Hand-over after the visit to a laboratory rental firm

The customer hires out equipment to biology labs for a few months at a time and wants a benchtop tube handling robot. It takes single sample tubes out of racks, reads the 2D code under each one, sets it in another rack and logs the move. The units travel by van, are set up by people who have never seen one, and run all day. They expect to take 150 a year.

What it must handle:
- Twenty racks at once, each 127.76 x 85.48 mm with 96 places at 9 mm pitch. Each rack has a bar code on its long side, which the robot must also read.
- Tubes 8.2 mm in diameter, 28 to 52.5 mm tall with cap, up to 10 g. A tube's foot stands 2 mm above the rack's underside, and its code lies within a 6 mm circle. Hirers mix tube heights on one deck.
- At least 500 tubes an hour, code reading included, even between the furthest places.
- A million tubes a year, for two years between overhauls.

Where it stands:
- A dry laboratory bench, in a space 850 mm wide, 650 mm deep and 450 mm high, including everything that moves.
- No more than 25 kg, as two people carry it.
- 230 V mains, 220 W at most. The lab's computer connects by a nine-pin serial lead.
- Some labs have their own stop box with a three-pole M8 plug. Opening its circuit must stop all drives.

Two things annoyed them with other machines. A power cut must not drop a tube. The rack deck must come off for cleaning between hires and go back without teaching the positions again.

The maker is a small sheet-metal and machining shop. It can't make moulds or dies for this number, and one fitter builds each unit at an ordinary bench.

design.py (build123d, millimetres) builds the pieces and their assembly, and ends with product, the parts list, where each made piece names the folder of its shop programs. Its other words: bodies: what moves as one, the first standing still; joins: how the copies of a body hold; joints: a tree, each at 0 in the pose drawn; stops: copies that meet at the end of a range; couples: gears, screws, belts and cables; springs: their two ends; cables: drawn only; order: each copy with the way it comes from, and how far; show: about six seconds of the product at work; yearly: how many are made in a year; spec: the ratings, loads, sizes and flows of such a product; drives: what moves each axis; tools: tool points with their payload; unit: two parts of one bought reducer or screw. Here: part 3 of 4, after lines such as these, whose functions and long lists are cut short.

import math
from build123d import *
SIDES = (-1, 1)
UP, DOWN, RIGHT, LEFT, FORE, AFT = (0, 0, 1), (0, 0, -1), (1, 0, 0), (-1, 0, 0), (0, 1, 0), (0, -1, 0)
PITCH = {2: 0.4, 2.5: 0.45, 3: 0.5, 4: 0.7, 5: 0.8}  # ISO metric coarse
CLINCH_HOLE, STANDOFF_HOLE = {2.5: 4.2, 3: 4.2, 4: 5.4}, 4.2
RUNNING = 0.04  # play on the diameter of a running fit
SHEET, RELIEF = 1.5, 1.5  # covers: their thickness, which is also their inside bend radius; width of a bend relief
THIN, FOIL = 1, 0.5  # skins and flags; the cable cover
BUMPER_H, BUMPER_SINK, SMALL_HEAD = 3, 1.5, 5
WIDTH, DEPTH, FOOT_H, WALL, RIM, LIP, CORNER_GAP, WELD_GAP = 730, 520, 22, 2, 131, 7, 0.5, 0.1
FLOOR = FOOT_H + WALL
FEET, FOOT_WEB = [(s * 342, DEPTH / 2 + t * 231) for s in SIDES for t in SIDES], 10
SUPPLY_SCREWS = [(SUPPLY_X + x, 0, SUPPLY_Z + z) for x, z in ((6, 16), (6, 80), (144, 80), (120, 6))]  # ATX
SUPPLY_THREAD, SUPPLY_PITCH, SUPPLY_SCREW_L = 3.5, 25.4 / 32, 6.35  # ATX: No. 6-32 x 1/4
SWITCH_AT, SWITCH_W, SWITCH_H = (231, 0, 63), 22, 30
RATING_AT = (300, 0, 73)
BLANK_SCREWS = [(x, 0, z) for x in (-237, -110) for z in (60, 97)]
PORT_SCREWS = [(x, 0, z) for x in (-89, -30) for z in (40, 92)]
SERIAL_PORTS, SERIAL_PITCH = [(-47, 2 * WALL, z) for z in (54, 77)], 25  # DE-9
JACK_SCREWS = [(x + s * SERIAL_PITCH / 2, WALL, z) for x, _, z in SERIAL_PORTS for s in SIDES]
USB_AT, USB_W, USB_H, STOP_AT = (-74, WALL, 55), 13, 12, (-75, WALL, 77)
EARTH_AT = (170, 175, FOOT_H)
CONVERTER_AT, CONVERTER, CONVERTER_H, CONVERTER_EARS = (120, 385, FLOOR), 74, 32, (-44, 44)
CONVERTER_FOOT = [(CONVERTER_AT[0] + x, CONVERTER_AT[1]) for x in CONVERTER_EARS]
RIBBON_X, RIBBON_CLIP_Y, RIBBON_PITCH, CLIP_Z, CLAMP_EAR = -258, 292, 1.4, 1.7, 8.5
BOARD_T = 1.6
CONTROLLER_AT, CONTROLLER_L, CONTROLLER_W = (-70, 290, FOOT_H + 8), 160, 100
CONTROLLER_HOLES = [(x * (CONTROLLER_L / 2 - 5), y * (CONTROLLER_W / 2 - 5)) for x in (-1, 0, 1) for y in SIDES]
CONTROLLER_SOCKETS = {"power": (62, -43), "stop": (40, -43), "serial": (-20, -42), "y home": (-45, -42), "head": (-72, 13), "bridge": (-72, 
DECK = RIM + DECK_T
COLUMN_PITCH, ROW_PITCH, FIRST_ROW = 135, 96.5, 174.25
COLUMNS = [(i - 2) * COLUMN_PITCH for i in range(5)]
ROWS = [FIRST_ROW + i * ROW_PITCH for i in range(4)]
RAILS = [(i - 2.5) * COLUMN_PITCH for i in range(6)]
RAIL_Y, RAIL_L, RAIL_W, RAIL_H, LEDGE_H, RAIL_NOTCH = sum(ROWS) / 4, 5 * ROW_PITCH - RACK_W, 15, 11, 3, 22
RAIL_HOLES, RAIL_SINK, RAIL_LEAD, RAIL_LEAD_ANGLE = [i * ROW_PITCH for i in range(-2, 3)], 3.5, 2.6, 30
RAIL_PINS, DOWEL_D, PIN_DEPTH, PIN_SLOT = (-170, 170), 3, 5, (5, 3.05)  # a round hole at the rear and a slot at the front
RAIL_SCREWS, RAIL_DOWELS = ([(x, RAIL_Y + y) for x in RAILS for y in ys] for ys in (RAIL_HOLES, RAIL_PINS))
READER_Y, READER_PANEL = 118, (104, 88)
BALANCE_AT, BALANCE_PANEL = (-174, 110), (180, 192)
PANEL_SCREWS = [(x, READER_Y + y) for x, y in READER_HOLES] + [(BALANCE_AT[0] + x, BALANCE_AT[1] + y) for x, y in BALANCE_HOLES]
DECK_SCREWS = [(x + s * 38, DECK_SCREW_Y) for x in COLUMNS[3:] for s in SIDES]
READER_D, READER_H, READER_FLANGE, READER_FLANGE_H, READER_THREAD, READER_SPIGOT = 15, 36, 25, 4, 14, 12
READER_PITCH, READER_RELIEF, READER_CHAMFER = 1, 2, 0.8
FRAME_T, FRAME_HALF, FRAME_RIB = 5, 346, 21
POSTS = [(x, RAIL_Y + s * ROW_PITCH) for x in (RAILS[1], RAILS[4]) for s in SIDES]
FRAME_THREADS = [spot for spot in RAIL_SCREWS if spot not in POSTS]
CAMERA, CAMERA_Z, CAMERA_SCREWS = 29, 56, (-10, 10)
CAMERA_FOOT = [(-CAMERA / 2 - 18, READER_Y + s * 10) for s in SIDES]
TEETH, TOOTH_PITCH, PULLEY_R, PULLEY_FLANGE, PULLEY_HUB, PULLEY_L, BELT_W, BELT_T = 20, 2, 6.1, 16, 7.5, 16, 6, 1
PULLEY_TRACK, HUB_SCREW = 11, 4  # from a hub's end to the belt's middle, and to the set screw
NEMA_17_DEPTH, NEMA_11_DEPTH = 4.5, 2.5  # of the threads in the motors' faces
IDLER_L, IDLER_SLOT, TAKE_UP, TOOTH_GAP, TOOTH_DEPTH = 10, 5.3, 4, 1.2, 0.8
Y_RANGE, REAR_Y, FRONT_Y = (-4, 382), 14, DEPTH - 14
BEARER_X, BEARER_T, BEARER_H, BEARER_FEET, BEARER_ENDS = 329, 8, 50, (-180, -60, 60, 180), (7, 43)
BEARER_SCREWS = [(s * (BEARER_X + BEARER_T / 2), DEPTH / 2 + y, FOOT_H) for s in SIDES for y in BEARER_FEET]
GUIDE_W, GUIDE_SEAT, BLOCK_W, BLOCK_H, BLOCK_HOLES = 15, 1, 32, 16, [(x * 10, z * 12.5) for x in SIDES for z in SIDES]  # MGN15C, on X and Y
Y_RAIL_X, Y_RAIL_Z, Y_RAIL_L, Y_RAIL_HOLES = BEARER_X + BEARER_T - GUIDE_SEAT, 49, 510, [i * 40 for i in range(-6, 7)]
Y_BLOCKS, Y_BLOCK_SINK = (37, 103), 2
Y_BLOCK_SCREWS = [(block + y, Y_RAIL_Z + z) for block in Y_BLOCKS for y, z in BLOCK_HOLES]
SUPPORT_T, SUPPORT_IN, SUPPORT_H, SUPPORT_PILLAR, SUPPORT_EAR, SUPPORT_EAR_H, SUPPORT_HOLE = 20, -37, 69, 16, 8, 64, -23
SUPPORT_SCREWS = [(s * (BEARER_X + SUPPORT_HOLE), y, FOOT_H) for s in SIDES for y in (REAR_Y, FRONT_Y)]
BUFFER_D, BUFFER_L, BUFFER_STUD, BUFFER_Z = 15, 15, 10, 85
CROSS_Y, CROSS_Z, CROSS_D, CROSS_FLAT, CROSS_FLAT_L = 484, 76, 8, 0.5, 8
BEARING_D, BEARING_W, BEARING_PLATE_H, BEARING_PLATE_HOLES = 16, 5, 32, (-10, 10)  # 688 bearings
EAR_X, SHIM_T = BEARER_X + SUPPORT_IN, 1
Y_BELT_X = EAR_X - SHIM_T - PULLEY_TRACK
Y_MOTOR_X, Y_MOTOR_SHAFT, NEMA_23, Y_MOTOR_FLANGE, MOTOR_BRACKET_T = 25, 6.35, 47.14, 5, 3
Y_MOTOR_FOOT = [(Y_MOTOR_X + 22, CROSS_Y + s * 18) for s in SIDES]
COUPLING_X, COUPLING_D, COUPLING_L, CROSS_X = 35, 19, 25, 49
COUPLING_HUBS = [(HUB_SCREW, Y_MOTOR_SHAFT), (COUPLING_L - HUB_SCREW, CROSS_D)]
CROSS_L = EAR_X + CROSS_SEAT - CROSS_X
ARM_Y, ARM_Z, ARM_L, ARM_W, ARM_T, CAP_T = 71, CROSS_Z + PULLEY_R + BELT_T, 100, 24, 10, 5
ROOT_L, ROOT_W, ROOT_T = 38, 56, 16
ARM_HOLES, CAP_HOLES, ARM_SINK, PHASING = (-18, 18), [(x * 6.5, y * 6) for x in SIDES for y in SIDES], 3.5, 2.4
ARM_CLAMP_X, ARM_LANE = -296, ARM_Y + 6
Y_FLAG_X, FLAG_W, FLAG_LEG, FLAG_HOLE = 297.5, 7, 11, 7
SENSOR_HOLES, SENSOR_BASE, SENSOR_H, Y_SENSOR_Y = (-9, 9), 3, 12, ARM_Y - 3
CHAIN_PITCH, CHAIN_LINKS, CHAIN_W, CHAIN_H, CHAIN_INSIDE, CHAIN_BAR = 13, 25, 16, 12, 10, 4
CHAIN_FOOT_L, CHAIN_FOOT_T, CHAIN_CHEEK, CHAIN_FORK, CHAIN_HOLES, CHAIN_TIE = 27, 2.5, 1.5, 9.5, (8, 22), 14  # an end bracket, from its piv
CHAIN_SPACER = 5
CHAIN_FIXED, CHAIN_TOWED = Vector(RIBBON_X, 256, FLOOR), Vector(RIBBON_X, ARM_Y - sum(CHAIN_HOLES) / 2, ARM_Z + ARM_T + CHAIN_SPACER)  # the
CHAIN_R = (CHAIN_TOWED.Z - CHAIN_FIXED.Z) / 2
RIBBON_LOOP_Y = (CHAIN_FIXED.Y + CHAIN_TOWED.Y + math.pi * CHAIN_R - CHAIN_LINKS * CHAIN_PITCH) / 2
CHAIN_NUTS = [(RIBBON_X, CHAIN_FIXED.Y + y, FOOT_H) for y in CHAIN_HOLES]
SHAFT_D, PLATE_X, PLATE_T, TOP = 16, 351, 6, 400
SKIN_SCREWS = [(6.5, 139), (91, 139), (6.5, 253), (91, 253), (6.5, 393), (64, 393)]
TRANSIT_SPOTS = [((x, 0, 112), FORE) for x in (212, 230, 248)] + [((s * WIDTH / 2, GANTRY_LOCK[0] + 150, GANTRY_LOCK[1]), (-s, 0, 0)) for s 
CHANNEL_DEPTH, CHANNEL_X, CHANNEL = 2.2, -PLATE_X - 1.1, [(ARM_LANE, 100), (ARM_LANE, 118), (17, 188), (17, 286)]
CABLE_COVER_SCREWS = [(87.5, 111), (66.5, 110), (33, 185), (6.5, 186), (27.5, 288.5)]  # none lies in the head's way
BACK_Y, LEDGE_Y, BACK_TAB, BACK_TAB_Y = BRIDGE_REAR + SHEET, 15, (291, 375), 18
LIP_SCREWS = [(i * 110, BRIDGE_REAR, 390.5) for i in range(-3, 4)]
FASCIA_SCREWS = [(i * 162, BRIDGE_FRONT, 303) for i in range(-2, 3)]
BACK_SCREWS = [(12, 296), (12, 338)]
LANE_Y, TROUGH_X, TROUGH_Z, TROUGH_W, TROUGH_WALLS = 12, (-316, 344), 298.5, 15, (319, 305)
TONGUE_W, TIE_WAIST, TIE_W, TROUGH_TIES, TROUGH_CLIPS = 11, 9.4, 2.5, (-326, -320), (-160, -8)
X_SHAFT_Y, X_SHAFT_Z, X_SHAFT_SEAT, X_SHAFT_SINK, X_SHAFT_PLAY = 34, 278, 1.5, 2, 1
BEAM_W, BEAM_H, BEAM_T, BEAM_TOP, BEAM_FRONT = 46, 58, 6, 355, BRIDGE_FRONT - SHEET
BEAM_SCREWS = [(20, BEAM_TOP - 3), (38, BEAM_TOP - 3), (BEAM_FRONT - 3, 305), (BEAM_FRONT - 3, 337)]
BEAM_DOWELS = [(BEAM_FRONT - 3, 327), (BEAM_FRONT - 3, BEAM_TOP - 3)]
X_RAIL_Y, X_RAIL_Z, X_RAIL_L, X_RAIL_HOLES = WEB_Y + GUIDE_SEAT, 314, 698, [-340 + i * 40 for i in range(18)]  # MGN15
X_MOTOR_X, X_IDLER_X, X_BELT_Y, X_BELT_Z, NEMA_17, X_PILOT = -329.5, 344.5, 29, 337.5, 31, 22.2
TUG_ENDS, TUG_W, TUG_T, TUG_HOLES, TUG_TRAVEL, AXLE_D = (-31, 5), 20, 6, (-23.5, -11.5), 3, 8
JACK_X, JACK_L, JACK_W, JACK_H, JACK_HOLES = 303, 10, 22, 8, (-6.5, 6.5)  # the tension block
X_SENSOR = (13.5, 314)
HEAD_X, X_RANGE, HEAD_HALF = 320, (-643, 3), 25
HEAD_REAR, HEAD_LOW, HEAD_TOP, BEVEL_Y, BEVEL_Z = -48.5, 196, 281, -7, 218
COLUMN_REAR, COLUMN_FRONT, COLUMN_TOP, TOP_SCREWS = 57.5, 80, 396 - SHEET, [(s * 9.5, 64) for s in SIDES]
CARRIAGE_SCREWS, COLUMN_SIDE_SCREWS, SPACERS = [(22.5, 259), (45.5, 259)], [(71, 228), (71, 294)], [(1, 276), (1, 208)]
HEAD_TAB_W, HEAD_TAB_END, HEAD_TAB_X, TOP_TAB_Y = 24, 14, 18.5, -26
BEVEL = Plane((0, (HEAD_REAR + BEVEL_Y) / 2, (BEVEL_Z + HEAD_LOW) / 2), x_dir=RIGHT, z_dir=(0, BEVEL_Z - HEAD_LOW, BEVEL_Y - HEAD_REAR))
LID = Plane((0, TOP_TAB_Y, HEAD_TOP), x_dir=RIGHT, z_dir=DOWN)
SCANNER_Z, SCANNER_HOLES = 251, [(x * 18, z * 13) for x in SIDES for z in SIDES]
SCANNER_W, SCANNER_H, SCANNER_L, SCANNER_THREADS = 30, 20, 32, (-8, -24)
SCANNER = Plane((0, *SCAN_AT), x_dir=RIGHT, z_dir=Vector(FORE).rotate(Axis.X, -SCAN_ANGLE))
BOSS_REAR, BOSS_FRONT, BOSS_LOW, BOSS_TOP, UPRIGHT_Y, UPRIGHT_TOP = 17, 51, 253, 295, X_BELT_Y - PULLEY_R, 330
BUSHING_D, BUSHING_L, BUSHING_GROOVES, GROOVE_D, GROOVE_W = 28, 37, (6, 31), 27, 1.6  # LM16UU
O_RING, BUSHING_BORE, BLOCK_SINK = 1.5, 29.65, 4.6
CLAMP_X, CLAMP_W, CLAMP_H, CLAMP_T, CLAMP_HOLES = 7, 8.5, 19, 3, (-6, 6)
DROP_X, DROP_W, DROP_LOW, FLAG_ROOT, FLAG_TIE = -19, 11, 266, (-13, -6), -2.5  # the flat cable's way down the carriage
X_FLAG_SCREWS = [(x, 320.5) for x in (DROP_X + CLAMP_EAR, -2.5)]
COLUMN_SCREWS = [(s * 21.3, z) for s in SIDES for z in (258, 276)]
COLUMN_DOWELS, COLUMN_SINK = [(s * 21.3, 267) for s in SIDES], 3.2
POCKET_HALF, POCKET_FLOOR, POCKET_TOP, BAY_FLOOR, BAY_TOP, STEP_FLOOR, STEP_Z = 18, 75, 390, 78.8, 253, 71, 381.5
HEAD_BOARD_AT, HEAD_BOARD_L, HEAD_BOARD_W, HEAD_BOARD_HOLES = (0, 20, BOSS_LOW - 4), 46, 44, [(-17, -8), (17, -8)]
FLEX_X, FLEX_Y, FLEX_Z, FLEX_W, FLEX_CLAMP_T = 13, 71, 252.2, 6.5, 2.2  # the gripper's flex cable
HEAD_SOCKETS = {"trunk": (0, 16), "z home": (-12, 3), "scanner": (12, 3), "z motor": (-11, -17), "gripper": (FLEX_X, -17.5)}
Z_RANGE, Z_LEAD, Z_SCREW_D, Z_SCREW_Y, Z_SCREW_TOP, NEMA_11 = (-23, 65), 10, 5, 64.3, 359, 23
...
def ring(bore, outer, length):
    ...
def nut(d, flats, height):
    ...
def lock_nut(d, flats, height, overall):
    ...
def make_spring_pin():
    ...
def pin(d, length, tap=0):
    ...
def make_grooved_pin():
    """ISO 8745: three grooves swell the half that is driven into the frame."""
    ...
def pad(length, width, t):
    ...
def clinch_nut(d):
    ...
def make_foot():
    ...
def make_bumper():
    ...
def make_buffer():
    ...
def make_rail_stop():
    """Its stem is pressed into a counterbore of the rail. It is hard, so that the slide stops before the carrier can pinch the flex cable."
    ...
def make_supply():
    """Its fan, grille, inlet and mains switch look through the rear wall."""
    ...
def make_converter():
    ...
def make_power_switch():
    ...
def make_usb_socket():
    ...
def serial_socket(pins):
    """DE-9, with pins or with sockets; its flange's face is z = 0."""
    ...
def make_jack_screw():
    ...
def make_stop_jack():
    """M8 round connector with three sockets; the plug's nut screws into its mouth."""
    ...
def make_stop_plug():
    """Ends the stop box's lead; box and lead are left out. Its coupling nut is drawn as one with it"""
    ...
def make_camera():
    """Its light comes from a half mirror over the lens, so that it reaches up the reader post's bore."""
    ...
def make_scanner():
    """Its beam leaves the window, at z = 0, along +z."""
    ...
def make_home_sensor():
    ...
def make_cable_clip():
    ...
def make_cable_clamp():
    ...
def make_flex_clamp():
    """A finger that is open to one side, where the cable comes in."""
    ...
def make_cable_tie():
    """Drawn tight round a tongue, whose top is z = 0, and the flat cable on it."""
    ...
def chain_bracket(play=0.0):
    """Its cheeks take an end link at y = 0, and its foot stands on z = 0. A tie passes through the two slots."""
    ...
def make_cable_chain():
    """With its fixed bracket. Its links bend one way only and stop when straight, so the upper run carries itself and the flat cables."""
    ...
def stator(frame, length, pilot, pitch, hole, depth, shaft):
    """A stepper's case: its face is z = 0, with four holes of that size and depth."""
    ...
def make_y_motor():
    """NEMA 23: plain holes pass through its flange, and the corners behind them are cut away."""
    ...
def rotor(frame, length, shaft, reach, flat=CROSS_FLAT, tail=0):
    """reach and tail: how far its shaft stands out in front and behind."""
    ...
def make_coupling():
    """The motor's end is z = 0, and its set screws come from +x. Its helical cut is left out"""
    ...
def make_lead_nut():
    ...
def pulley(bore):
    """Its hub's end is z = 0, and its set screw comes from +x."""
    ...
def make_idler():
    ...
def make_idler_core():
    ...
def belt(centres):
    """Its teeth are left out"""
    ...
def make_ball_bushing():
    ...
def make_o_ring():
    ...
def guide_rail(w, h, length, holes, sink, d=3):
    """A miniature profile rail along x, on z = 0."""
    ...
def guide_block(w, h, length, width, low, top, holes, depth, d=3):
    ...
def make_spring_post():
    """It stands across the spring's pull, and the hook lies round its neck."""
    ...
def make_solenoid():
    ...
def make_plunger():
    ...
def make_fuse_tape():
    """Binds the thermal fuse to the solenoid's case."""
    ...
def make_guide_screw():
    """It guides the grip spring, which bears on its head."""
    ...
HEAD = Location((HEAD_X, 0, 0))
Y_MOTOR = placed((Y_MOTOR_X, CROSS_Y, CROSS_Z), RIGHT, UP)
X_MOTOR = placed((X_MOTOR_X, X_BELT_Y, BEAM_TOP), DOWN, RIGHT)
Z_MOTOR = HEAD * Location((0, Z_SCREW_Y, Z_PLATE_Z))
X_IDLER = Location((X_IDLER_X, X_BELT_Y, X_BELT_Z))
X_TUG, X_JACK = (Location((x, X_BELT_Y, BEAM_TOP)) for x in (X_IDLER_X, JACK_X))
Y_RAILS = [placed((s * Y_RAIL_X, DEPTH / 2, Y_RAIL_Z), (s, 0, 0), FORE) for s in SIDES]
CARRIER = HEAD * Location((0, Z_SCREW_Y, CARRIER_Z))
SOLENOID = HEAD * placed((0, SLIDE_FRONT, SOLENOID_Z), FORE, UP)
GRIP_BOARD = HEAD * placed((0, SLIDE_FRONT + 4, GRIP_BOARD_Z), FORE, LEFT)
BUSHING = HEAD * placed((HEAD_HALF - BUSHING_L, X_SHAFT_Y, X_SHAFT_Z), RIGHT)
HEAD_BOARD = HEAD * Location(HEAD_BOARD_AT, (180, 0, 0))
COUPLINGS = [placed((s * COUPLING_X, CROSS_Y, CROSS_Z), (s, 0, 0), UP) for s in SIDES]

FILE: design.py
BEARINGS = [placed((s * EAR_X, CROSS_Y, CROSS_Z), (s, 0, 0), FORE) for s in SIDES]
CROSS_PULLEYS = [placed((s * (EAR_X - SHIM_T), CROSS_Y, CROSS_Z), (-s, 0, 0), UP) for s in SIDES]
IDLER_WASHERS = [placed((s * (EAR_X + SUPPORT_EAR), REAR_Y, CROSS_Z), (s, 0, 0)) for s in SIDES]
X_PULLEY = placed((X_MOTOR_X, X_BELT_Y, X_BELT_Z + PULLEY_TRACK), DOWN, RIGHT)
PULLEY_BORES = [(p, CROSS_D) for p in CROSS_PULLEYS] + [(X_PULLEY, 5)]
SENSORS = [Location((-Y_FLAG_X, Y_SENSOR_Y, FLOOR)), placed((-PLATE_X, *X_SENSOR), RIGHT, UP), HEAD * placed((Z_SENSOR[0], STEP_FLOOR, Z_SENSOR[1]), AFT, RIGHT)]
FLAGS = [turned(1, (-Y_FLAG_X, ARM_Y, ARM_Z)) * Rot(180, 0, 0), HEAD * turned(-1, (Z_SENSOR[0], Z_FLAG_Y, CARRIER_TOP))]
CLIPS = [Location((25 - PLATE_X, ARM_LANE, ARM_Z + ARM_T)), *(Location((x, LANE_Y, TROUGH_Z)) for x in TROUGH_CLIPS)]
CLAMPS = [Location((RIBBON_X, RIBBON_CLIP_Y, FLOOR), (0, 0, 90)), Location((ARM_CLAMP_X, ARM_LANE, ARM_Z + ARM_T), (0, 0, 180)), HEAD * placed((DROP_X, UPRIGHT_Y - THIN, X_FLAG_SCREWS[0][1]), AFT, DOWN)]
TIES = [*(Location((x, LANE_Y, TROUGH_Z)) for x in TROUGH_TIES), HEAD * Location((FLAG_TIE, LANE_Y, UPRIGHT_TOP)), Location(CHAIN_TOWED + (0, CHAIN_TIE, CHAIN_FOOT_T), (0, 0, 90))]
FLEX_CLAMP = HEAD * Location((FLEX_X, FLEX_Y, CARRIER_TOP), (0, 0, 90))
BOARD_FIXINGS = [board * Location(hole) for board, holes in ((HEAD_BOARD, HEAD_BOARD_HOLES), (GRIP_BOARD, GRIP_BOARD_HOLES)) for hole in holes]
FINGERS = [(s * FINGER_X, y) for y in (FIXED_ROW, JAW_ROW) for s in SIDES]

if __name__ == "__main__":
    cap2x6, cap25x8, cap3x6, cap3x8, cap3x10, cap3x12, cap3x16, cap3x20, cap3x25, cap4x12, cap4x16, cap5x16, cap5x35 = (
        screw("cap", *size) for size in ((2, 6), (2.5, 8), (3, 6), (3, 8), (3, 10), (3, 12), (3, 16), (3, 20), (3, 25), (4, 12), (4, 16), (5, 16), (5, 35)))
    button25x6, button25x8, button3x6, button3x10, button4x8, button4x10, button5x12, supply_screw = (
        screw("button", *size) for size in ((2.5, 6), (2.5, 8), (3, 6), (3, 10), (4, 8), (4, 10), (5, 12), (SUPPLY_THREAD, SUPPLY_SCREW_L)))
    sunk3x8, sunk3x10, sunk3x12, sunk4x16, sunk5x16 = (screw("sunk", *size) for size in ((3, 8), (3, 10), (3, 12), (4, 16), (5, 16)))
    set25x10, set3x4, set3x6, set3x8 = (screw("set", *size) for size in ((2.5, 10), (3, 4), (3, 6), (3, 8)))
    clinch25, clinch3, clinch4 = (clinch_nut(d) for d in CLINCH_HOLE)
    post, rail, foot, bumper, clip, sensor = make_deck_post(), make_rack_rail(), make_foot(), make_bumper(), make_cable_clip(), make_home_sensor()
    cross_shaft, coupling, bearing_plate, spring_pin = make_cross_shaft(), make_coupling(), make_bearing_plate(), make_spring_pin()
    front_support, rear_support, bearer, arm, cap, skin = make_front_support(), make_rear_support(), make_y_bearer(), make_belt_arm(), make_belt_cap(), make_side_skin()
    idler, idler_core, cross_pulley, y_belt, buffer = make_idler(), make_idler_core(), pulley(CROSS_D), belt(CROSS_Y - REAR_Y), make_buffer()
    y_rail, block, flush3x6 = guide_rail(GUIDE_W, 10, Y_RAIL_L, Y_RAIL_HOLES, 4.5), guide_block(GUIDE_W, 10, 42, BLOCK_W, 4, BLOCK_H, BLOCK_HOLES, 4), screw("small", 3, 6)
    finger, dowel, rail_dowel, label, narrow_label = make_finger(), pin(DOWEL_D, 10), make_grooved_pin(), pad(76, 24, 0.2), pad(76, 10, 0.2)
    clamp, rail_stop, tie, spring_post, o_ring = make_cable_clamp(), make_rail_stop(), make_cable_tie(), make_spring_post(), make_o_ring()
    outer_x, skin_x, side_x = PLATE_X + PLATE_T, PLATE_X + PLATE_T + THIN, HEAD_HALF + SHEET

    assembly = Compound(children=[
        Location() * make_base_shell(),  # Base shell-1
        *[Location((x, y, 0)) * foot for x, y in FEET],  # Foot
        *[into((x, y, FOOT_H - FOOT_WEB), UP) * cap4x16 for x, y in FEET],  # Foot screw
        *[Location((x, y, FLOOR)) * clinch4 for x, y in FEET],  # Foot nut
        *[placed(Vector(spot) + Vector(way) * WALL, way) * clinch4 for spot, way in TRANSIT_SPOTS],  # Transit nut
        *[into(spot, way) * cap4x16 for spot, way in TRANSIT_SPOTS[:3]],  # Transit screw
        *[placed((x, y, FOOT_H), DOWN) * clinch4 for x, y in CAMERA_FOOT + Y_MOTOR_FOOT + CONVERTER_FOOT],  # Clinch nut
        *[Location(CONTROLLER_AT) * Location((x, y, -8)) * ring(3, STANDOFF_HOLE, 8) for x, y in CONTROLLER_HOLES],  # Standoff
        Location(EARTH_AT) * pin(4, 12),  # Earth stud-1
        Location(EARTH_AT) * Location((0, 0, WALL + 0.5)) * ring(4.3, 9, 0.8),  # Earth lug-1
        *[Location(EARTH_AT) * Location((0, 0, WALL + z)) * ring(4.3, 8, 0.5) for z in (0, 1.3)],  # Earth washer
        Location(EARTH_AT) * Location((0, 0, WALL + 1.8)) * nut(4, 7, 3.2),  # Earth nut-1
        Location() * make_supply(),  # Power supply-1
        Location(CONVERTER_AT) * make_converter(),  # Converter-1
        placed(SWITCH_AT, AFT, RIGHT) * make_power_switch(),  # Power switch-1
        placed(RATING_AT, AFT, RIGHT) * pad(92, 51, 0.3),  # Rating plate-1
        Location() * make_blank_plate(),  # Blank plate-1
        Location() * make_connector_plate(),  # Connector plate-1
        *[into(spot, FORE) * supply_screw for spot in SUPPLY_SCREWS],  # Supply screw
        *[placed((x, 2 * WALL, z), FORE) * clinch3 for x, _, z in BLANK_SCREWS + PORT_SCREWS],  # Rear nut
        *[into(spot, FORE) * button3x6 for spot in BLANK_SCREWS + PORT_SCREWS],  # Rear screw
        placed(SERIAL_PORTS[0], AFT, RIGHT) * serial_socket(False),  # Host socket-1
        placed(SERIAL_PORTS[1], AFT, RIGHT) * serial_socket(True),  # Scanner socket-1
        *[into(spot, FORE) * make_jack_screw() for spot in JACK_SCREWS],  # Jack screw
        placed(USB_AT, AFT, RIGHT) * make_usb_socket(),  # USB socket-1
        into(STOP_AT, FORE) * make_stop_jack(),  # Stop jack-1
        into(STOP_AT, FORE) * make_stop_plug(),  # Stop plug-1
        Location((0, WALL, 0)) * placed(STOP_AT, FORE, RIGHT) * nut(8, 13, 4),  # Jack nut-1
        Location(CONTROLLER_AT) * make_controller(),  # Controller-1
        *[Location(CONTROLLER_AT) * Location((x, y, BOARD_T)) * button3x6 for x, y in CONTROLLER_HOLES],  # Board screw
        Location() * make_camera_bracket(),  # Camera bracket-1
        Location((0, READER_Y, CAMERA_Z)) * make_camera(),  # Camera-1
        *[into((-CAMERA / 2 - WALL, READER_Y + y, CAMERA_Z), RIGHT) * button3x6 for y in CAMERA_SCREWS],  # Camera screw
        *[Location((x, y, FLOOR + t)) * button4x8 for spots, t in ((CAMERA_FOOT, WALL), (Y_MOTOR_FOOT, MOTOR_BRACKET_T), (CONVERTER_FOOT, WALL)) for x, y in spots],  # Bracket screw
        *[Location((x, y, FLOOR)) * post for x, y in POSTS],  # Deck post
        *[into((x, y, FOOT_H), UP) * button4x10 for x, y in POSTS],  # Post screw
        Location((0, 0, RIM - FRAME_T)) * make_deck_frame(),  # Deck frame-1
        *[Location((x, y, DECK + RAIL_H - RAIL_SINK)) * cap3x20 for x, y in POSTS],  # Frame screw
        *[Location((x, y, RIM - FRAME_T)) * rail_dowel for x, y in RAIL_DOWELS],  # Rail dowel
        Location((0, 0, RIM)) * make_deck(),  # Deck-1
        Location((0, READER_Y, RIM)) * make_reader_panel(),  # Reader panel-1
        Location((*BALANCE_AT, RIM)) * make_balance_panel(),  # Balance panel-1
        *[Location((x, y, DECK)) * sunk3x8 for x, y in PANEL_SCREWS],  # Panel screw
        *[Location((x, y, DECK)) * sunk3x8 for x, y in DECK_SCREWS],  # Deck screw
        Location((0, READER_Y, DECK)) * make_reader_post(),  # Reader post-1
        placed((0, READER_Y, RIM), DOWN) * nut(READER_THREAD, 21, 7),  # Reader nut-1
        *[Location((x, RAIL_Y, DECK)) * rail for x in RAILS],  # Rack rail
        *[Location((x, y, DECK + RAIL_H - RAIL_SINK)) * cap3x16 for x, y in FRAME_THREADS],  # Rail screw
        *[Location((x, y, DECK)) * label for x in COLUMNS for y in ROWS],  # Deck label
        *[Location((x, y + ROW_PITCH / 2, DECK)) * narrow_label for x in COLUMNS for y in ROWS],  # Place label
        *[place * sensor for place in SENSORS],  # Home sensor
        *[SENSORS[0] * Location((x, 0, SENSOR_BASE)) * cap25x8 for x in SENSOR_HOLES],  # Y sensor screw
        *[SENSORS[0] * placed((x, 0, -WALL), DOWN) * clinch25 for x in SENSOR_HOLES],  # Y sensor nut
        *[place * clip for place in CLIPS],  # Cable clip
        *[place * clamp for place in CLAMPS],  # Cable clamp
        *[place * Location((0, CLAMP_EAR, 2)) * button3x6 for place in CLAMPS[:2]],  # Cable clamp screw
        *[place * tie for place in TIES],  # Cable tie
        placed((RIBBON_X - CLAMP_EAR, RIBBON_CLIP_Y, FOOT_H), DOWN) * clinch3,  # Cable clamp nut-1
        Location() * make_cable_chain(),  # Cable chain-1
        Location(CHAIN_TOWED) * chain_bracket(RUNNING),  # Cable chain end-1
        *[Location(CHAIN_TOWED + (0, y, -CHAIN_SPACER)) * ring(3.2, 6, CHAIN_SPACER) for y in CHAIN_HOLES],  # Chain spacer
        *[Location(CHAIN_FIXED + (0, y, CHAIN_FOOT_T)) * sunk3x8 for y in CHAIN_HOLES],  # Chain floor screw
        *[Location(CHAIN_TOWED + (0, y, CHAIN_FOOT_T)) * sunk3x12 for y in CHAIN_HOLES],  # Chain end screw
        *[placed(spot, DOWN) * clinch3 for spot in CHAIN_NUTS],  # Chain nut

        *[turned(s, (s * BEARER_X, DEPTH / 2, FLOOR)) * bearer for s in SIDES],  # Y bearer
        *[into(spot, UP) * button4x10 for spot in BEARER_SCREWS],  # Bearer screw
        *[place * y_rail for place in Y_RAILS],  # Y rail
        *[place * Location((y, 0, 5.5)) * cap3x10 for place in Y_RAILS for y in Y_RAIL_HOLES],  # Y rail screw
        *[turned(s, (s * BEARER_X, REAR_Y, FLOOR)) * rear_support for s in SIDES],  # Rear support
        *[turned(s, (s * BEARER_X, FRONT_Y, FLOOR)) * front_support for s in SIDES],  # Front support
        *[into(spot, UP) * button5x12 for spot in SUPPORT_SCREWS],  # Support screw
        *[into((s * (BEARER_X + BEARER_T), y, FLOOR + z), (-s, 0, 0)) * sunk5x16 for s in SIDES for y in (REAR_Y, FRONT_Y) for z in BEARER_ENDS],  # Bearer end screw
        *[placed((s * (BEARER_X - SUPPORT_PILLAR / 2), y + t * SUPPORT_T / 2, BUFFER_Z), (0, t, 0)) * buffer for y, t in ((REAR_Y, 1), (FRONT_Y, -1)) for s in SIDES],  # Y bumper
        *[turned(s, (s * CROSS_X, CROSS_Y, CROSS_Z)) * cross_shaft for s in SIDES],  # Cross shaft
        *[place * coupling for place in COUPLINGS],  # Coupling
        *[place * into((bore / 2 - CROSS_FLAT + 6, 0, z), LEFT) * set3x6 for place in COUPLINGS for z, bore in COUPLING_HUBS],  # Coupling screw
        *[place * bearing_plate for place in BEARINGS],  # Bearing plate
        *[into((s * EAR_X, FRONT_Y, CROSS_Z + z), (s, 0, 0)) * cap5x16 for s in SIDES for z in BEARING_PLATE_HOLES],  # Bearing plate screw
        *[place * ring(11, BEARING_D, BEARING_W) for place in BEARINGS],  # Bearing outer ring
        *[place * ring(CROSS_D, 10.6, BEARING_W) for place in BEARINGS],  # Bearing inner ring
        *[place * Location((0, 0, -SHIM_T)) * ring(CROSS_D + 0.1, 10.5, SHIM_T) for place in BEARINGS],  # Shim
        *[place * cross_pulley for place in CROSS_PULLEYS],  # Cross pulley
        X_PULLEY * pulley(5),  # X pulley-1
        *[place * into((bore / 2 - CROSS_FLAT + 4, 0, HUB_SCREW), LEFT) * set3x4 for place, bore in PULLEY_BORES],  # Pulley set screw
        *[place * idler for place in [*(placed((s * Y_BELT_X, REAR_Y, CROSS_Z), RIGHT) for s in SIDES), X_IDLER]],  # Idler
        *[place * idler_core for place in [*(placed((s * Y_BELT_X, REAR_Y, CROSS_Z), RIGHT) for s in SIDES), X_IDLER]],  # Idler core
        *[placed((s * EAR_X, REAR_Y, CROSS_Z), (-s, 0, 0)) * ring(5.2, 10, EAR_X - Y_BELT_X - IDLER_L / 2) for s in SIDES],  # Y idler spacer
        *[into((s * (Y_BELT_X - IDLER_L / 2), REAR_Y, CROSS_Z), (s, 0, 0)) * cap5x35 for s in SIDES],  # Y idler screw
        *[into((s * (EAR_X + SUPPORT_EAR / 2), REAR_Y + 2.5 + 8, CROSS_Z), AFT) * set3x8 for s in SIDES],  # Y tension screw
        *[place * ring(5.3, 10, 1) for place in IDLER_WASHERS],  # Idler washer
        *[place * Location((0, 0, 1)) * lock_nut(5, 8, 4.7, 6.2) for place in IDLER_WASHERS],  # Idler nut
        *[placed((s * Y_BELT_X, (REAR_Y + CROSS_Y) / 2, CROSS_Z), RIGHT, FORE) * y_belt for s in SIDES],  # Y belt
        Location() * make_motor_bracket(),  # Motor bracket-1
        Y_MOTOR * make_y_motor(),  # Y motor-1
        Y_MOTOR * rotor(56.4, 56, Y_MOTOR_SHAFT, 21, tail=15),  # Y rotor-1
        *[Y_MOTOR * into((x, y, -Y_MOTOR_FLANGE), UP) * cap4x16 for x, y in square(NEMA_23)],  # Y motor screw
        *[Y_MOTOR * Location((x, y, MOTOR_BRACKET_T)) * lock_nut(4, 7, 3.2, 5) for x, y in square(NEMA_23)],  # Y motor nut

        Location((-PLATE_X, 0, 0)) * make_cable_side_plate(),  # Cable side plate-1
        Location((PLATE_X, 0, 0)) * make_plain_side_plate(),  # Plain side plate-1
        *[place * Location((y - DEPTH / 2, 0, 0)) * block for place in Y_RAILS for y in Y_BLOCKS],  # Y block
        *[into((s * (outer_x - Y_BLOCK_SINK), y, z), (-s, 0, 0)) * button3x6 for s in SIDES for y, z in Y_BLOCK_SCREWS],  # Y block screw
        *[turned(s, (s * PLATE_X, ARM_Y, ARM_Z)) * arm for s in SIDES],  # Belt arm
        *[into((s * outer_x, ARM_Y + y, ARM_Z + ARM_T - ROOT_T / 2), (-s, 0, 0)) * sunk4x16 for s in SIDES for y in ARM_HOLES],  # Arm screw
        *[Location((s * Y_BELT_X, ARM_Y, ARM_Z - BELT_T)) * cap for s in SIDES],  # Belt cap
        *[Location((s * Y_BELT_X + x, ARM_Y + y, ARM_Z + ARM_T - ARM_SINK)) * cap3x12 for s in SIDES for x, y in CAP_HOLES],  # Cap screw
        FLAGS[0] * make_y_flag(),  # Y flag-1
        FLAGS[1] * make_z_flag(),  # Z flag-1
        *[place * Location((-FLAG_HOLE, 0, THIN)) * button3x6 for place in FLAGS],  # Flag screw
        *[Location((s * (outer_x + THIN / 2), 0, 0)) * skin for s in SIDES],  # Side skin
        *[into((s * skin_x, y, z), (-s, 0, 0)) * button3x6 for s in SIDES for y, z in SKIN_SCREWS],  # Skin screw
        Location((-PLATE_X, 0, 0)) * make_cable_cover(),  # Cable cover-1
        *[into((FOIL - PLATE_X, y, z), LEFT) * button25x6 for y, z in CABLE_COVER_SCREWS],  # Cable cover screw
        Location() * make_bridge_beam(),  # Bridge beam-1
        *[placed((s * (PLATE_X - 5), y, z), (s, 0, 0)) * spring_pin for s in SIDES for y, z in BEAM_DOWELS],  # Beam dowel
        *[into((s * outer_x, y, z), (-s, 0, 0)) * sunk3x12 for s in SIDES for y, z in BEAM_SCREWS],  # Beam screw
        placed((-PLATE_X - X_SHAFT_SEAT, X_SHAFT_Y, X_SHAFT_Z), RIGHT) * pin(SHAFT_D, 2 * (PLATE_X + X_SHAFT_SEAT), 5),  # X shaft-1
        *[into((s * (outer_x - X_SHAFT_SINK), X_SHAFT_Y, X_SHAFT_Z), (-s, 0, 0)) * screw("low", 5, 12) for s in SIDES],  # X shaft screw
        *[into((s * (PLATE_X + BUMPER_SINK), X_SHAFT_Y, CARRIAGE_SCREWS[0][1]), (-s, 0, 0)) * bumper for s in SIDES],  # X bumper
        placed((0, X_RAIL_Y, X_RAIL_Z), AFT, RIGHT) * guide_rail(GUIDE_W, 10, X_RAIL_L, X_RAIL_HOLES, 4.5),  # X rail-1
        *[into((x, X_RAIL_Y - 5.5, X_RAIL_Z), FORE) * cap3x10 for x in X_RAIL_HOLES],  # X rail screw
        X_MOTOR * stator(42.3, 39, 22, NEMA_17, 3, NEMA_17_DEPTH, 5),  # X motor-1
        X_MOTOR * rotor(42.3, 39, 5, 23),  # X rotor-1
        *[X_MOTOR * Location((x, y, BEAM_T)) * cap3x10 for x, y in square(NEMA_17)],  # X motor screw
        X_IDLER * Location((0, 0, IDLER_L / 2)) * ring(5.2, AXLE_D, BEAM_TOP - X_BELT_Z - IDLER_L / 2),  # X idler spacer-1
        X_IDLER * into((0, 0, -IDLER_L / 2), UP) * screw("low", 5, 30),  # X idler screw-1
        X_TUG * make_idler_tug(),  # Idler tug-1
        *[X_TUG * Location((x, 0, TUG_T)) * ring(4.3, 9, 0.8) for x in TUG_HOLES],  # Tug washer
        *[X_TUG * Location((x, 0, TUG_T + 0.8)) * cap4x12 for x in TUG_HOLES],  # Tug screw
        X_JACK * make_tension_block(),  # Tension block-1
        *[X_JACK * Location((0, y, JACK_H)) * cap3x12 for y in JACK_HOLES],  # Tension block screw
        X_TUG * into((TUG_ENDS[0] - 20, 0, JACK_H / 2), RIGHT) * cap3x20,  # X tension screw-1
        Location(((X_MOTOR_X + X_IDLER_X) / 2, X_BELT_Y, X_BELT_Z)) * belt(X_IDLER_X - X_MOTOR_X),  # X belt-1
        Location() * make_back_panel(),  # Back panel-1
        Location() * make_cable_trough(),  # Cable trough-1
        *[into((s * outer_x, y, z), (-s, 0, 0)) * sunk3x10 for s in SIDES for y, z in BACK_SCREWS],  # Back panel screw
        *[placed((s * (PLATE_X - SHEET), y, z), (-s, 0, 0)) * clinch3 for s in SIDES for y, z in BACK_SCREWS],  # Back panel nut
        *[placed((x, BACK_Y + SHEET, z), FORE) * clinch3 for x, _, z in LIP_SCREWS],  # Lip nut
        *[SENSORS[1] * Location((x, 0, SENSOR_BASE)) * cap25x8 for x in SENSOR_HOLES],  # X sensor screw
        Location() * make_bridge_cover(),  # Bridge cover-1
        *[into(spot, FORE) * button3x6 for spot in LIP_SCREWS],  # Lip screw
        *[into(spot, AFT) * button25x6 for spot in FASCIA_SCREWS],  # Fascia screw

        HEAD * make_carriage(),  # Carriage-1
        BUSHING * make_ball_bushing(),  # Ball bushing-1
        *[BUSHING * Location((0, 0, z)) * o_ring for z in BUSHING_GROOVES],  # Bushing O-ring
        HEAD * placed((0, X_RAIL_Y, X_RAIL_Z), AFT, RIGHT) * block,  # X block-1
        *[HEAD * into((x, UPRIGHT_Y + BLOCK_SINK, X_RAIL_Z + z), FORE) * cap3x8 for x, z in BLOCK_HOLES],  # X block screw
        HEAD * Location((CLAMP_X, UPRIGHT_Y - BELT_T, X_BELT_Z)) * make_belt_clamp(),  # Belt clamp-1
        *[HEAD * into((CLAMP_X, UPRIGHT_Y - BELT_T - CLAMP_T, X_BELT_Z + z), FORE) * button3x10 for z in CLAMP_HOLES],  # Clamp screw
        HEAD * make_x_flag(),  # X flag-1
        HEAD * into((X_FLAG_SCREWS[1][0], UPRIGHT_Y - THIN, X_FLAG_SCREWS[1][1]), FORE) * button3x6,  # X flag screw-1
        CLAMPS[2] * Location((0, CLAMP_EAR, 2)) * button3x10,  # Drop clamp screw-1
        HEAD_BOARD * make_head_board(),  # Head board-1
        *[place * Location((0, 0, -4)) * ring(3.2, 6, 4) for place in BOARD_FIXINGS],  # Board spacer
        *[place * Location((0, 0, BOARD_T)) * button3x10 for place in BOARD_FIXINGS],  # Head board screw
        HEAD * make_column(),  # Column-1
        *[HEAD * placed((x, COLUMN_REAR - 4.5, z), FORE) * dowel for x, z in COLUMN_DOWELS],  # Column dowel
        HEAD * make_column_cap(),  # Column cap-1

        *[HEAD * Location((x, y, COLUMN_TOP + SHEET)) * button3x6 for x, y in TOP_SCREWS],  # Column cap screw
        HEAD * make_cable_keeper(),  # Cable keeper-1
        *[HEAD * into((-HEAD_HALF, y, z), RIGHT) * sunk3x12 for y, z in KEEPER_SCREWS],  # Keeper screw
        *[HEAD * into((x, COLUMN_FRONT - COLUMN_SINK, z), AFT) * cap3x25 for x, z in COLUMN_SCREWS],  # Column screw
        HEAD * make_near_head_side(),  # Near head side-1
        HEAD * make_far_head_side(),  # Far head side-1
        *[HEAD * placed((-HEAD_HALF, y, z), RIGHT) * pin(6, 2 * HEAD_HALF, 3) for y, z in SPACERS],  # Head spacer
        *[HEAD * into((s * side_x, y, z), (-s, 0, 0)) * flush3x6 for s in SIDES for y, z in CARRIAGE_SCREWS + COLUMN_SIDE_SCREWS + SPACERS],  # Head side screw
        HEAD * make_head_wrap(),  # Head wrap-1
        *[HEAD * face.location * into((s * HEAD_TAB_X, 0, 0), UP) * button3x6 for face in (LID, BEVEL) for s in SIDES],  # Wrap screw
        *[HEAD * face.location * Location((s * HEAD_TAB_X, 0, 2 * SHEET)) * clinch3 for s in SIDES for face in (LID, BEVEL)],  # Wrap nut
        HEAD * make_scanner_bracket(),  # Scanner bracket-1
        *[HEAD * placed((x, HEAD_REAR + SHEET + WALL, SCANNER_Z + z), FORE) * clinch3 for x, z in SCANNER_HOLES],  # Scanner nut
        *[HEAD * into((x, HEAD_REAR, SCANNER_Z + z), FORE) * button3x6 for x, z in SCANNER_HOLES],  # Scanner screw
        HEAD * SCANNER.location * make_scanner(),  # Rack scanner-1
        *[HEAD * SCANNER.location * into((SCANNER_W / 2 + WALL, 0, z), LEFT) * button3x6 for z in SCANNER_THREADS],  # Aim screw
        Z_MOTOR * make_z_motor_plate(),  # Z motor plate-1
        *[HEAD * into((s * (HEAD_HALF - COLUMN_SINK), y, Z_PLATE_Z + Z_PLATE_T / 2), (-s, 0, 0)) * cap3x10 for s in SIDES for y in Z_PLATE_SCREWS],  # Z plate screw
        Z_MOTOR * stator(28, 45, 22, NEMA_11, 2.5, NEMA_11_DEPTH, Z_SCREW_D),  # Z motor-1
        Z_MOTOR * rotor(28, 45, Z_SCREW_D, Z_SCREW_TOP - Z_PLATE_Z, 0),  # Lead screw-1
        *[Z_MOTOR * Location((x, y, Z_PLATE_T)) * cap25x8 for x, y in square(NEMA_11)],  # Z motor screw
        HEAD * placed((Z_RAIL_X, COLUMN_FRONT, Z_RAIL_Z), FORE, UP) * guide_rail(9, 6.5, Z_RAIL_L, Z_RAIL_HOLES, 3.5),  # Z rail-1
        *[HEAD * into((Z_RAIL_X, COLUMN_FRONT + 3, Z_RAIL_Z + z), AFT) * cap3x8 for z in Z_RAIL_SCREWS],  # Z rail screw
        *[HEAD * placed((Z_RAIL_X, COLUMN_FRONT + 3, Z_RAIL_Z + z), FORE) * rail_stop for z in Z_STOPS],  # Rail stop
        *[SENSORS[2] * Location((x, 0, SENSOR_BASE)) * cap25x8 for x in SENSOR_HOLES],  # Z sensor screw
        HEAD * placed((SPRING_X, COLUMN_FRONT, SPRING_POSTS[1]), FORE) * spring_post,  # Spring post-1
        HEAD * placed((SPRING_X, SLIDE_REAR, SPRING_POSTS[0]), AFT) * spring_post,  # Spring post-2
        HEAD * Location((SPRING_X, SPRING_Y, SPRING_ENDS[0])) * make_z_spring(),  # Z spring-1

        CARRIER * make_nut_carrier(),  # Nut carrier-1
        CARRIER * make_lead_nut(),  # Lead nut-1
        *[CARRIER * into((x, 0, -3), UP) * cap25x8 for x in NUT_HOLES],  # Nut screw
        FLEX_CLAMP * make_flex_clamp(),  # Flex clamp-1
        FLEX_CLAMP * Location((0, CLAMP_EAR, FLEX_CLAMP_T)) * button25x6,  # Flex clamp screw-1
        HEAD * placed((Z_RAIL_X, COLUMN_FRONT, Z_BLOCK_Z), FORE, UP) * guide_block(9, 6.5, 40, Z_BLOCK_W, 2, 10, [h[::-1] for h in Z_BLOCK_HOLES], 3),  # Z block-1
        HEAD * make_slide(),  # Slide-1
        *[HEAD * into((Z_RAIL_X + x, SLIDE_FRONT - Z_BLOCK_SINK, Z_BLOCK_Z + z), AFT) * cap3x6 for x, z in Z_BLOCK_HOLES],  # Z block screw
        *[HEAD * into((x, SLIDE_FRONT, z), AFT) * cap3x12 for x, z in CARRIER_SCREWS],  # Carrier screw
        HEAD * make_anchor_block(),  # Anchor block-1
        *[HEAD * into((x, SLIDE_REAR, z), FORE) * sunk3x12 for x, z in ANCHOR_SCREWS],  # Anchor screw
        HEAD * placed((GRIP_RAIL_X, GRIP_RAIL_Y, NOSE_TOP), UP, FORE) * guide_rail(7, 4.8, GRIP_RAIL_L, GRIP_RAIL_HOLES, 2.3, 2),  # Jaw rail-1
        *[HEAD * Location((GRIP_RAIL_X, GRIP_RAIL_Y + y, NOSE_TOP + 2.5)) * cap2x6 for y in GRIP_RAIL_HOLES],  # Jaw rail screw
        HEAD * Location((0, FIXED_ROW, SLIDE_LOW)) * ring(0, 3, 10),  # Tube sensor-1
        GRIP_BOARD * make_gripper_board(),  # Gripper board-1
        SOLENOID * make_solenoid(),  # Solenoid-1
        *[HEAD * into((0, SLIDE_REAR, SOLENOID_Z + z), FORE) * sunk3x10 for z in SOLENOID_HOLES],  # Solenoid screw
        SOLENOID * Location((FUSE_AT, 0, (SOLENOID_L - FUSE_L) / 2)) * pin(FUSE_D, FUSE_L),  # Thermal fuse-1
        SOLENOID * Location((0, 0, SOLENOID_L / 2)) * make_fuse_tape(),  # Fuse tape-1
        HEAD * make_head_cover(),  # Head cover-1
        *[HEAD * Location((x, y, COVER_TOP)) * button25x8 for x, y in COVER_SCREWS],  # Cover screw

        HEAD * make_jaw(),  # Jaw-1
        HEAD * placed((GRIP_RAIL_X, GRIP_BLOCK_Y, NOSE_TOP), UP, FORE) * guide_block(7, 4.8, 22.5, GRIP_BLOCK_W, 1.5, GRIP_BLOCK_H, [h[::-1] for h in GRIP_BLOCK_HOLES], 2.5, 2),  # Jaw block-1
        *[HEAD * Location((GRIP_RAIL_X + x, GRIP_BLOCK_Y + y, SHELF_Z + SHELF_T)) * cap2x6 for x, y in GRIP_BLOCK_HOLES],  # Jaw screw
        SOLENOID * make_plunger(),  # Plunger-1
        HEAD * placed((0, PARTING + JAW_T, SOLENOID_Z), FORE) * lock_nut(3, 5.5, 2.4, 4),  # Plunger nut-1
        HEAD * into((GUIDE_AT[0], PARTING + GUIDE_L, GUIDE_AT[1]), AFT) * make_guide_screw(),  # Guide screw-1
        HEAD * placed((GUIDE_AT[0], PARTING + JAW_T, GUIDE_AT[1]), FORE) * make_grip_spring(),  # Grip spring-1
        *[HEAD * Location((x, y, FINGER_TIP)) * finger for x, y in FINGERS],  # Finger
        *[HEAD * into((x + math.copysign(FINGER_D / 2 + 10, x), y, SET_Z), (-x, 0, 0)) * set25x10 for x, y in FINGERS],  # Finger set screw
    ])


def some(name, *numbers):
    return [f"{name}-{n}" for n in numbers]


def every(name, count=1):
    return some(name, *range(1, count + 1))


def put(copies, way=UP, travel=40):
    return {"put": [copies] if isinstance(copies, str) else copies, "from": way, "travel": travel}


def led(copies, *path):
    return {"put": [copies] if isinstance(copies, str) else copies, "path": path}


def both_sides(name, each, travel=25):
    return [put(every(name, each), LEFT, travel), put(every(name, 2 * each)[each:], RIGHT, travel)]


def wound(name):
    return {"put": [name], "in_place": "wound"}


def tied(name):
    return {"put": [name], "in_place": "tied"}


def y_guide_steps(n, outer, inner):
    blocks, screws = some("Y block", 2 * n - 1, 2 * n), every("Y rail screw", 13 * n)[-13:]
    return [put(f"Y bearer-{n}"), put([f"Rear support-{n}", f"Front support-{n}"], inner), put(every("Bearer end screw", 4 * n)[-4:], outer),
            put([f"Y rail-{n}", *blocks], outer), put(screws[4:], outer), {**put(screws[:4], outer), "aside": dict.fromkeys(blocks, (0, 200, 0))},
            put([f"Y bumper-{n}", f"Y tension screw-{n}"], FORE), put(f"Y bumper-{n + 2}", AFT)]


def cross_shaft_steps(n, outer, inner):
    return [put(f"Cross shaft-{n}"), put([f"Bearing outer ring-{n}", f"Bearing inner ring-{n}"], outer), put(f"Bearing plate-{n}", outer),
            put(f"Shim-{n}", inner, CROSS_L + 10), put(f"Cross pulley-{n}", inner, CROSS_L + 10), put(f"Pulley set screw-{n}")]


def made(material, finish):
    return {"material": material, "finish": finish}


def bought(name, material, finish, grams=None, tap=None, holes=(), pitch=None):
    """holes: the two ends of each thread; a negative tap is a male thread."""
    part = {"bought": name, "material": material, "finish": finish}
    if grams:
        part["grams"] = grams
    if tap:
        part["threads"] = [{"male": tap < 0, "d": abs(tap), "pitch": pitch or PITCH[abs(tap)], "from": a, "to": b} for a, b in holes]
    return part


def stepper(name, grams, pitch, tap, depth):
    return bought(name, "steel", "black paint", grams, tap, [((x, y, 0), (x, y, -depth)) for x, y in square(pitch)])


def profile_block(name):
    return bought(name, "stainless steel 420", "steel", 59, 3, [((x, y, BLOCK_H), (x, y, BLOCK_H - 4)) for x, y in BLOCK_HOLES])


def timing_pulley(bore):
    return bought(f"GT2 pulley, 20 teeth, bore {bore}", "aluminium", "aluminium", 6, 3, [((PULLEY_FLANGE / 2, 0, HUB_SCREW), (bore / 2, 0, HUB_SCREW))])


def cable(d, colour, *through):
    """Points on the head are given from its middle plane."""
    return {"d": d, "finish": f"{colour} plastic", "through": [[body, (x + HEAD_X * (body in ("head", "slide")), y, z), way] for body, (x, y, z), way in through]}


def socket(name, dx=0, height=8):
    x, y = CONTROLLER_SOCKETS[name]
    return CONTROLLER_AT[0] + x + dx, CONTROLLER_AT[1] + y, CONTROLLER_AT[2] + BOARD_T + height


def head_socket(name, dx=0):
    x, y = HEAD_SOCKETS[name]
    return x + dx, HEAD_BOARD_AT[1] - y, HEAD_BOARD_AT[2] - BOARD_T - 5


def ribbon(lane):
    """One strand of the flat cable: from the controller through the cable chain, folded square on its end bracket, along the belt arm and up the side plate."""
    k, low, high = RIBBON_PITCH * lane, FLOOR + CLIP_Z, ARM_Z + ARM_T + CLIP_Z
    (x, y, z), run = socket("head" if lane > 0 else "bridge", height=5), RIBBON_X - k
    lower, upper, foot = CHAIN_FIXED.Z + CHAIN_H / 2, CHAIN_TOWED.Z + CHAIN_H / 2, CHAIN_TOWED.Z + CHAIN_FOOT_T + 0.7
    (y0, z0), (y1, z1) = CHANNEL[1:3]
    slant = [("gantry", (CHANNEL_X, y0 + t * (y1 - y0) - 0.75 * k, z0 + t * (z1 - z0) - 0.65 * k), (0, y1 - y0, z1 - z0)) for t in (0.1, 0.9)]
    return [("frame", (x, y + k, z), UP), ("frame", (x - 16, y + k, z + 12), LEFT), ("frame", (RIBBON_X + 20, RIBBON_CLIP_Y + 25 + k, low), LEFT),
            *(("frame", (run, RIBBON_CLIP_Y + dy, low), AFT) for dy in (5, -3)), ("frame", (run, CHAIN_FIXED.Y + CHAIN_HOLES[1] - 2, lower), AFT),
            ("frame", (run, RIBBON_LOOP_Y, lower), AFT), ("frame", (run, RIBBON_LOOP_Y - CHAIN_R, lower + CHAIN_R), UP), ("frame", (run, RIBBON_LOOP_Y, upper), FORE),
            ("gantry", (run, CHAIN_TOWED.Y, upper), FORE), ("gantry", (run, CHAIN_TOWED.Y + CHAIN_TIE, foot), FORE), ("gantry", (RIBBON_X - 10, ARM_LANE - k, foot), LEFT),
            ("gantry", (ARM_CLAMP_X + 5, ARM_LANE - k, high), LEFT), ("gantry", (CHANNEL_X + 8, ARM_LANE - k, high), LEFT), ("gantry", (CHANNEL_X, ARM_LANE - k, high + 8), UP),
            ("gantry", (CHANNEL_X, ARM_LANE - k, z0 - 8), UP), *slant, ("gantry", (CHANNEL_X, 16 - k, z1 + 10), UP), ("gantry", (CHANNEL_X, 16 - k, 278), UP)]


def x_motor_lead(side):
    dy = side * RIBBON_PITCH / 2
    return [*ribbon(-1.5 - side / 2), ("gantry", (CHANNEL_X, 20 + dy, 320), UP), ("gantry", (CHANNEL_X, X_BELT_Y + dy, 345), UP), ("gantry", (CHANNEL_X, X_BELT_Y + dy, 358), UP),
            ("gantry", (X_MOTOR_X - 21.15, X_BELT_Y + dy, 363), (1, 0, 1.5))]


def head_cable(side):
    """Along the trough, round a rolling loop to the X flag, and down the carriage's back to the head board."""
    k = side * RIBBON_PITCH / 2
    y, low, high, drop = LANE_Y + k, TROUGH_Z + 0.7, UPRIGHT_TOP + 0.7, UPRIGHT_Y - THIN - CLIP_Z
    return [*ribbon(1.5 - side / 2), ("gantry", (CHANNEL_X, 13.9 + k, 283), UP), ("gantry", (4 - PLATE_X, 13 + k, 288.5), (1, 0, 0.3)), ("gantry", (TROUGH_TIES[0] - 5, y, low), RIGHT),
            ("gantry", (TROUGH_X[0], y, low), RIGHT), *(("gantry", (clip + dx, y, TROUGH_Z + CLIP_Z), RIGHT) for clip in TROUGH_CLIPS for dx in (-5, 5)), ("gantry", (HEAD_X + 4, y, low), RIGHT),
            ("gantry", (HEAD_X + 4 + (high - low) / 2, y, (low + high) / 2), UP), ("head", (4, y, high), LEFT), ("head", (FLAG_ROOT[0], y, high), LEFT), ("head", (DROP_X + k, 17, high), FORE),
            ("head", (DROP_X + k, drop, 326), DOWN), ("head", (DROP_X + k, drop, 316), DOWN), ("head", (DROP_X + k, UPRIGHT_Y - 0.8, 309), DOWN), ("head", (DROP_X + k, UPRIGHT_Y - 0.8, 280), DOWN),
            ("head", (DROP_X + k, 12, 267), (0, -1, -0.8)), ("head", (k - 11, -6, 249), DOWN), ("head", (k - 3, -2, 235), FORE), ("head", head_socket("trunk", k), UP)]


def grip_lead(lane):
    """One strand of the flex cable: from the head board over the Z motor's plate, folded across to the keeper, round a rolling loop that stands in the column's channel,
    and folded again under the carrier's clamp, to run along the arm to the gripper board."""
    k, (fixed, moving), top = lane * (FLEX_W / 2 - 1), FLEX_LEGS, CARRIER_TOP + 0.25
    x, y = FLEX_X + k, FLEX_Y + k
    return [("head", (x, HEAD_BOARD_AT[1] + HEAD_BOARD_W / 2, HEAD_BOARD_AT[2] - BOARD_T - 1), FORE), ("head", (x + 1, 50, FLEX_Z), FORE), ("head", (x + 1, y - 1, FLEX_Z), FORE),
            ("head", (x, y, FLEX_Z), LEFT), ("head", (fixed + 4, y, FLEX_Z), LEFT), ("head", (fixed, y, FLEX_Z + 4), UP), ("head", (fixed, y, FLEX_LOOP_Z), UP),
            ("head", ((fixed + moving) / 2, y, FLEX_LOOP_Z + (moving - fixed) / 2), RIGHT), ("head", (moving, y, FLEX_LOOP_Z), DOWN), ("slide", (moving, y, top + 0.7), DOWN),
            ("slide", (moving - 0.7, y, top), LEFT), ("slide", (x + 0.5, y, top), LEFT), ("slide", (x, y + 0.5, top), FORE), ("slide", (x, SLIDE_FRONT, top), FORE),
            ("slide", (x, SLIDE_FRONT + 5 + BOARD_T, GRIP_BOARD_Z - GRIP_BOARD_W / 2), UP)]


def grip_socket(name, dx=0):
    x, z = GRIP_SOCKETS[name]
    return dx - x, SLIDE_FRONT + 4 + BOARD_T + 6, GRIP_BOARD_Z + z


WHITE, BLACK, ANODISED = "#eeeeea paint", "#24252a paint", "aluminium"
ALLOY, SHEET_ALLOY, STAINLESS, SPRING_WIRE = "aluminium 6061-T6", "aluminium 5052-H32", "stainless steel 304", "stainless spring steel 301"
MUSIC_WIRE = "spring steel"  # EN 10270-1 DH
MADE = {
    **dict.fromkeys(("Base shell", "Blank plate", "Connector plate", "Side skin", "Back panel", "Bridge cover", "Near head side", "Far head side", "Head wrap", "Column cap"),
                    made(SHEET_ALLOY, WHITE)),
    **dict.fromkeys(("Deck", "Reader panel", "Balance panel"), made(SHEET_ALLOY, BLACK)),
    **dict.fromkeys(("Camera bracket", "Motor bracket", "Scanner bracket", "Cable cover", "Cable trough", "X flag", "Y flag", "Z flag"), made(SHEET_ALLOY, ANODISED)),
    **dict.fromkeys(("Deck frame", "Deck post", "Rack rail", "Front support", "Rear support", "Bearing plate", "Belt arm", "Belt cap", "Cable side plate", "Plain side plate", "Bridge beam", "Carriage",
                     "Y bearer", "Idler tug", "Tension block", "Belt clamp", "Z motor plate", "Cable keeper", "Nut carrier", "Slide", "Anchor block", "Jaw"), made(ALLOY, ANODISED)),
    "Grip spring": made(STAINLESS, "stainless steel"), "Z spring": made(MUSIC_WIRE, "zinc steel"), "Finger": made(SPRING_WIRE, "stainless steel"),
    **dict.fromkeys(("Controller", "Head board", "Gripper board"), made("FR4", "green plastic")),
    "Column": made(ALLOY, WHITE), "Cross shaft": made("stainless steel 303", "stainless steel"), "Head cover": made("PA12", "#141c66 paint"),
    "Reader post": {**made("acetal (POM)", "black plastic"), "threads": [{"male": True, "d": READER_THREAD, "pitch": READER_PITCH, "from": (0, 0, -READER_RELIEF), "to": (0, 0, -READER_SPIGOT)}]},
}
STANDARD = {
    "ISO4762 M2x6": ["Jaw rail screw", "Jaw screw"], "ISO4762 M2.5x8": ["X sensor screw", "Y sensor screw", "Z sensor screw", "Nut screw", "Z motor screw"],
    "ISO4762 M3x6": ["Z block screw"], "ISO4762 M3x20": ["Frame screw", "X tension screw"], "ISO4762 M3x8": ["X block screw", "Z rail screw"],
    "ISO4762 M3x10": ["X rail screw", "Y rail screw", "X motor screw", "Z plate screw"], "ISO4762 M3x12": ["Cap screw", "Carrier screw", "Tension block screw"],
    "ISO4762 M3x16": ["Rail screw"], "ISO4762 M3x25": ["Column screw"], "ISO4762 M4x12": ["Tug screw"], "ISO4762 M4x16": ["Foot screw", "Y motor screw", "Transit screw"], "ISO4762 M5x35": ["Y idler screw"],
    "ISO4762 M5x16": ["Bearing plate screw"], "ISO7380 M2.5x6": ["Cable cover screw", "Fascia screw", "Flex clamp screw"], "ISO7380 M2.5x8": ["Cover screw"],
    "ISO7380 M3x10": ["Clamp screw", "Head board screw", "Drop clamp screw"],
    "ISO7380 M3x6": ["Rear screw", "Board screw", "Camera screw", "Flag screw", "Skin screw", "Lip screw", "X flag screw", "Scanner screw", "Aim screw", "Wrap screw", "Cable clamp screw",
                     "Column cap screw", "Y block screw"],
    "ISO7380 M4x8": ["Bracket screw"], "ISO7380 M4x10": ["Post screw", "Bearer screw"], "ISO7380 M5x12": ["Support screw"],
    "ISO10642 M3x8": ["Panel screw", "Chain floor screw"], "ISO10642 M3x10": ["Solenoid screw", "Back panel screw"], "ISO10642 M3x12": ["Beam screw", "Anchor screw", "Keeper screw", "Chain end screw"],
    "ISO10642 M4x16": ["Arm screw"], "ISO10642 M5x16": ["Bearer end screw"],
    "ISO4026 M2.5x10": ["Finger set screw"], "ISO4026 M3x4": ["Pulley set screw"], "ISO4026 M3x6": ["Coupling screw"], "ISO4026 M3x8": ["Y tension screw"],
    "ISO10511 M3": ["Plunger nut"], "ISO10511 M4": ["Y motor nut"], "ISO7040 M5": ["Idler nut"], "ISO4032 M4": ["Earth nut"], "ISO4035 M8x1": ["Jack nut"], "ISO4035 M14x1": ["Reader nut"],
    "ISO7089 M4": ["Tug washer"], "ISO7089 M5": ["Idler washer"],
    "CLINCH M2.5": ["Y sensor nut"], "CLINCH M3": ["Rear nut", "Cable clamp nut", "Chain nut", "Back panel nut", "Lip nut", "Wrap nut", "Scanner nut"], "CLINCH M4": ["Clinch nut", "Foot nut", "Transit nut"],
    "ISO2338 3x10": ["Column dowel"], "STANDOFF M3x8": ["Standoff"], "STUD M4x12": ["Earth stud"],
    "BEARING 688": ["Bearing outer ring", "Bearing inner ring"], "FOOT 10x3": ["X bumper"],
}
Y_DRIVE, X_DRIVE = "NEMA 23 double-shaft stepper motor, 1.8 deg, 1.5 A, 1.1 N m", "NEMA 17 stepper motor, 1.8 deg, 1.5 A, 0.42 N m"
Z_DRIVE, GRIP_DRIVE = "NEMA 11 lead screw stepper motor, 0.67 A, 0.1 N m, PTFE-coated 5 x 10 screw with anti-backlash nut", "push solenoid 30 x 20 with conical pole, 24 V, 36 W at 25% duty, 12 N at 4 mm"
X_GUIDE, Y_GUIDE = f"MGN15C linear guide, rail {X_RAIL_L}", f"MGN15C linear guide with two blocks, rail {Y_RAIL_L}"
Z_GUIDE, JAW_GUIDE, IDLER = f"MGN9H linear guide, rail {Z_RAIL_L}", "MGN7C linear guide, rail 28", "GT2 idler, 20 teeth, on ball bearings, bore 5"
CHAIN = f"self-supporting cable chain {CHAIN_INSIDE} x {CHAIN_INSIDE} inside, R{CHAIN_R:.0f}, {CHAIN_LINKS} links of {CHAIN_PITCH}, opens on the outside, with two end brackets"
SERIAL_THREADS = [((s * SERIAL_PITCH / 2, 0, 0), (s * SERIAL_PITCH / 2, 0, -4)) for s in SIDES]
BOUGHT = {
    "Foot": bought("rubber foot 38 x 22 with steel washer", "rubber", "black rubber", 24),
    "Power supply": bought("ATX12V power supply, 100-240 V in, 220 W, 12 V 17 A, with fan, fuse, inlet and mains switch", "steel", "black paint", 1400, SUPPLY_THREAD,
                           [((x, WALL, z), (x, WALL + 8, z)) for x, _, z in SUPPLY_SCREWS], SUPPLY_PITCH),
    "Converter": bought("potted DC-DC step-up converter, 12 V in, 24 V 6 A 144 W out", "aluminium", "aluminium", 300),
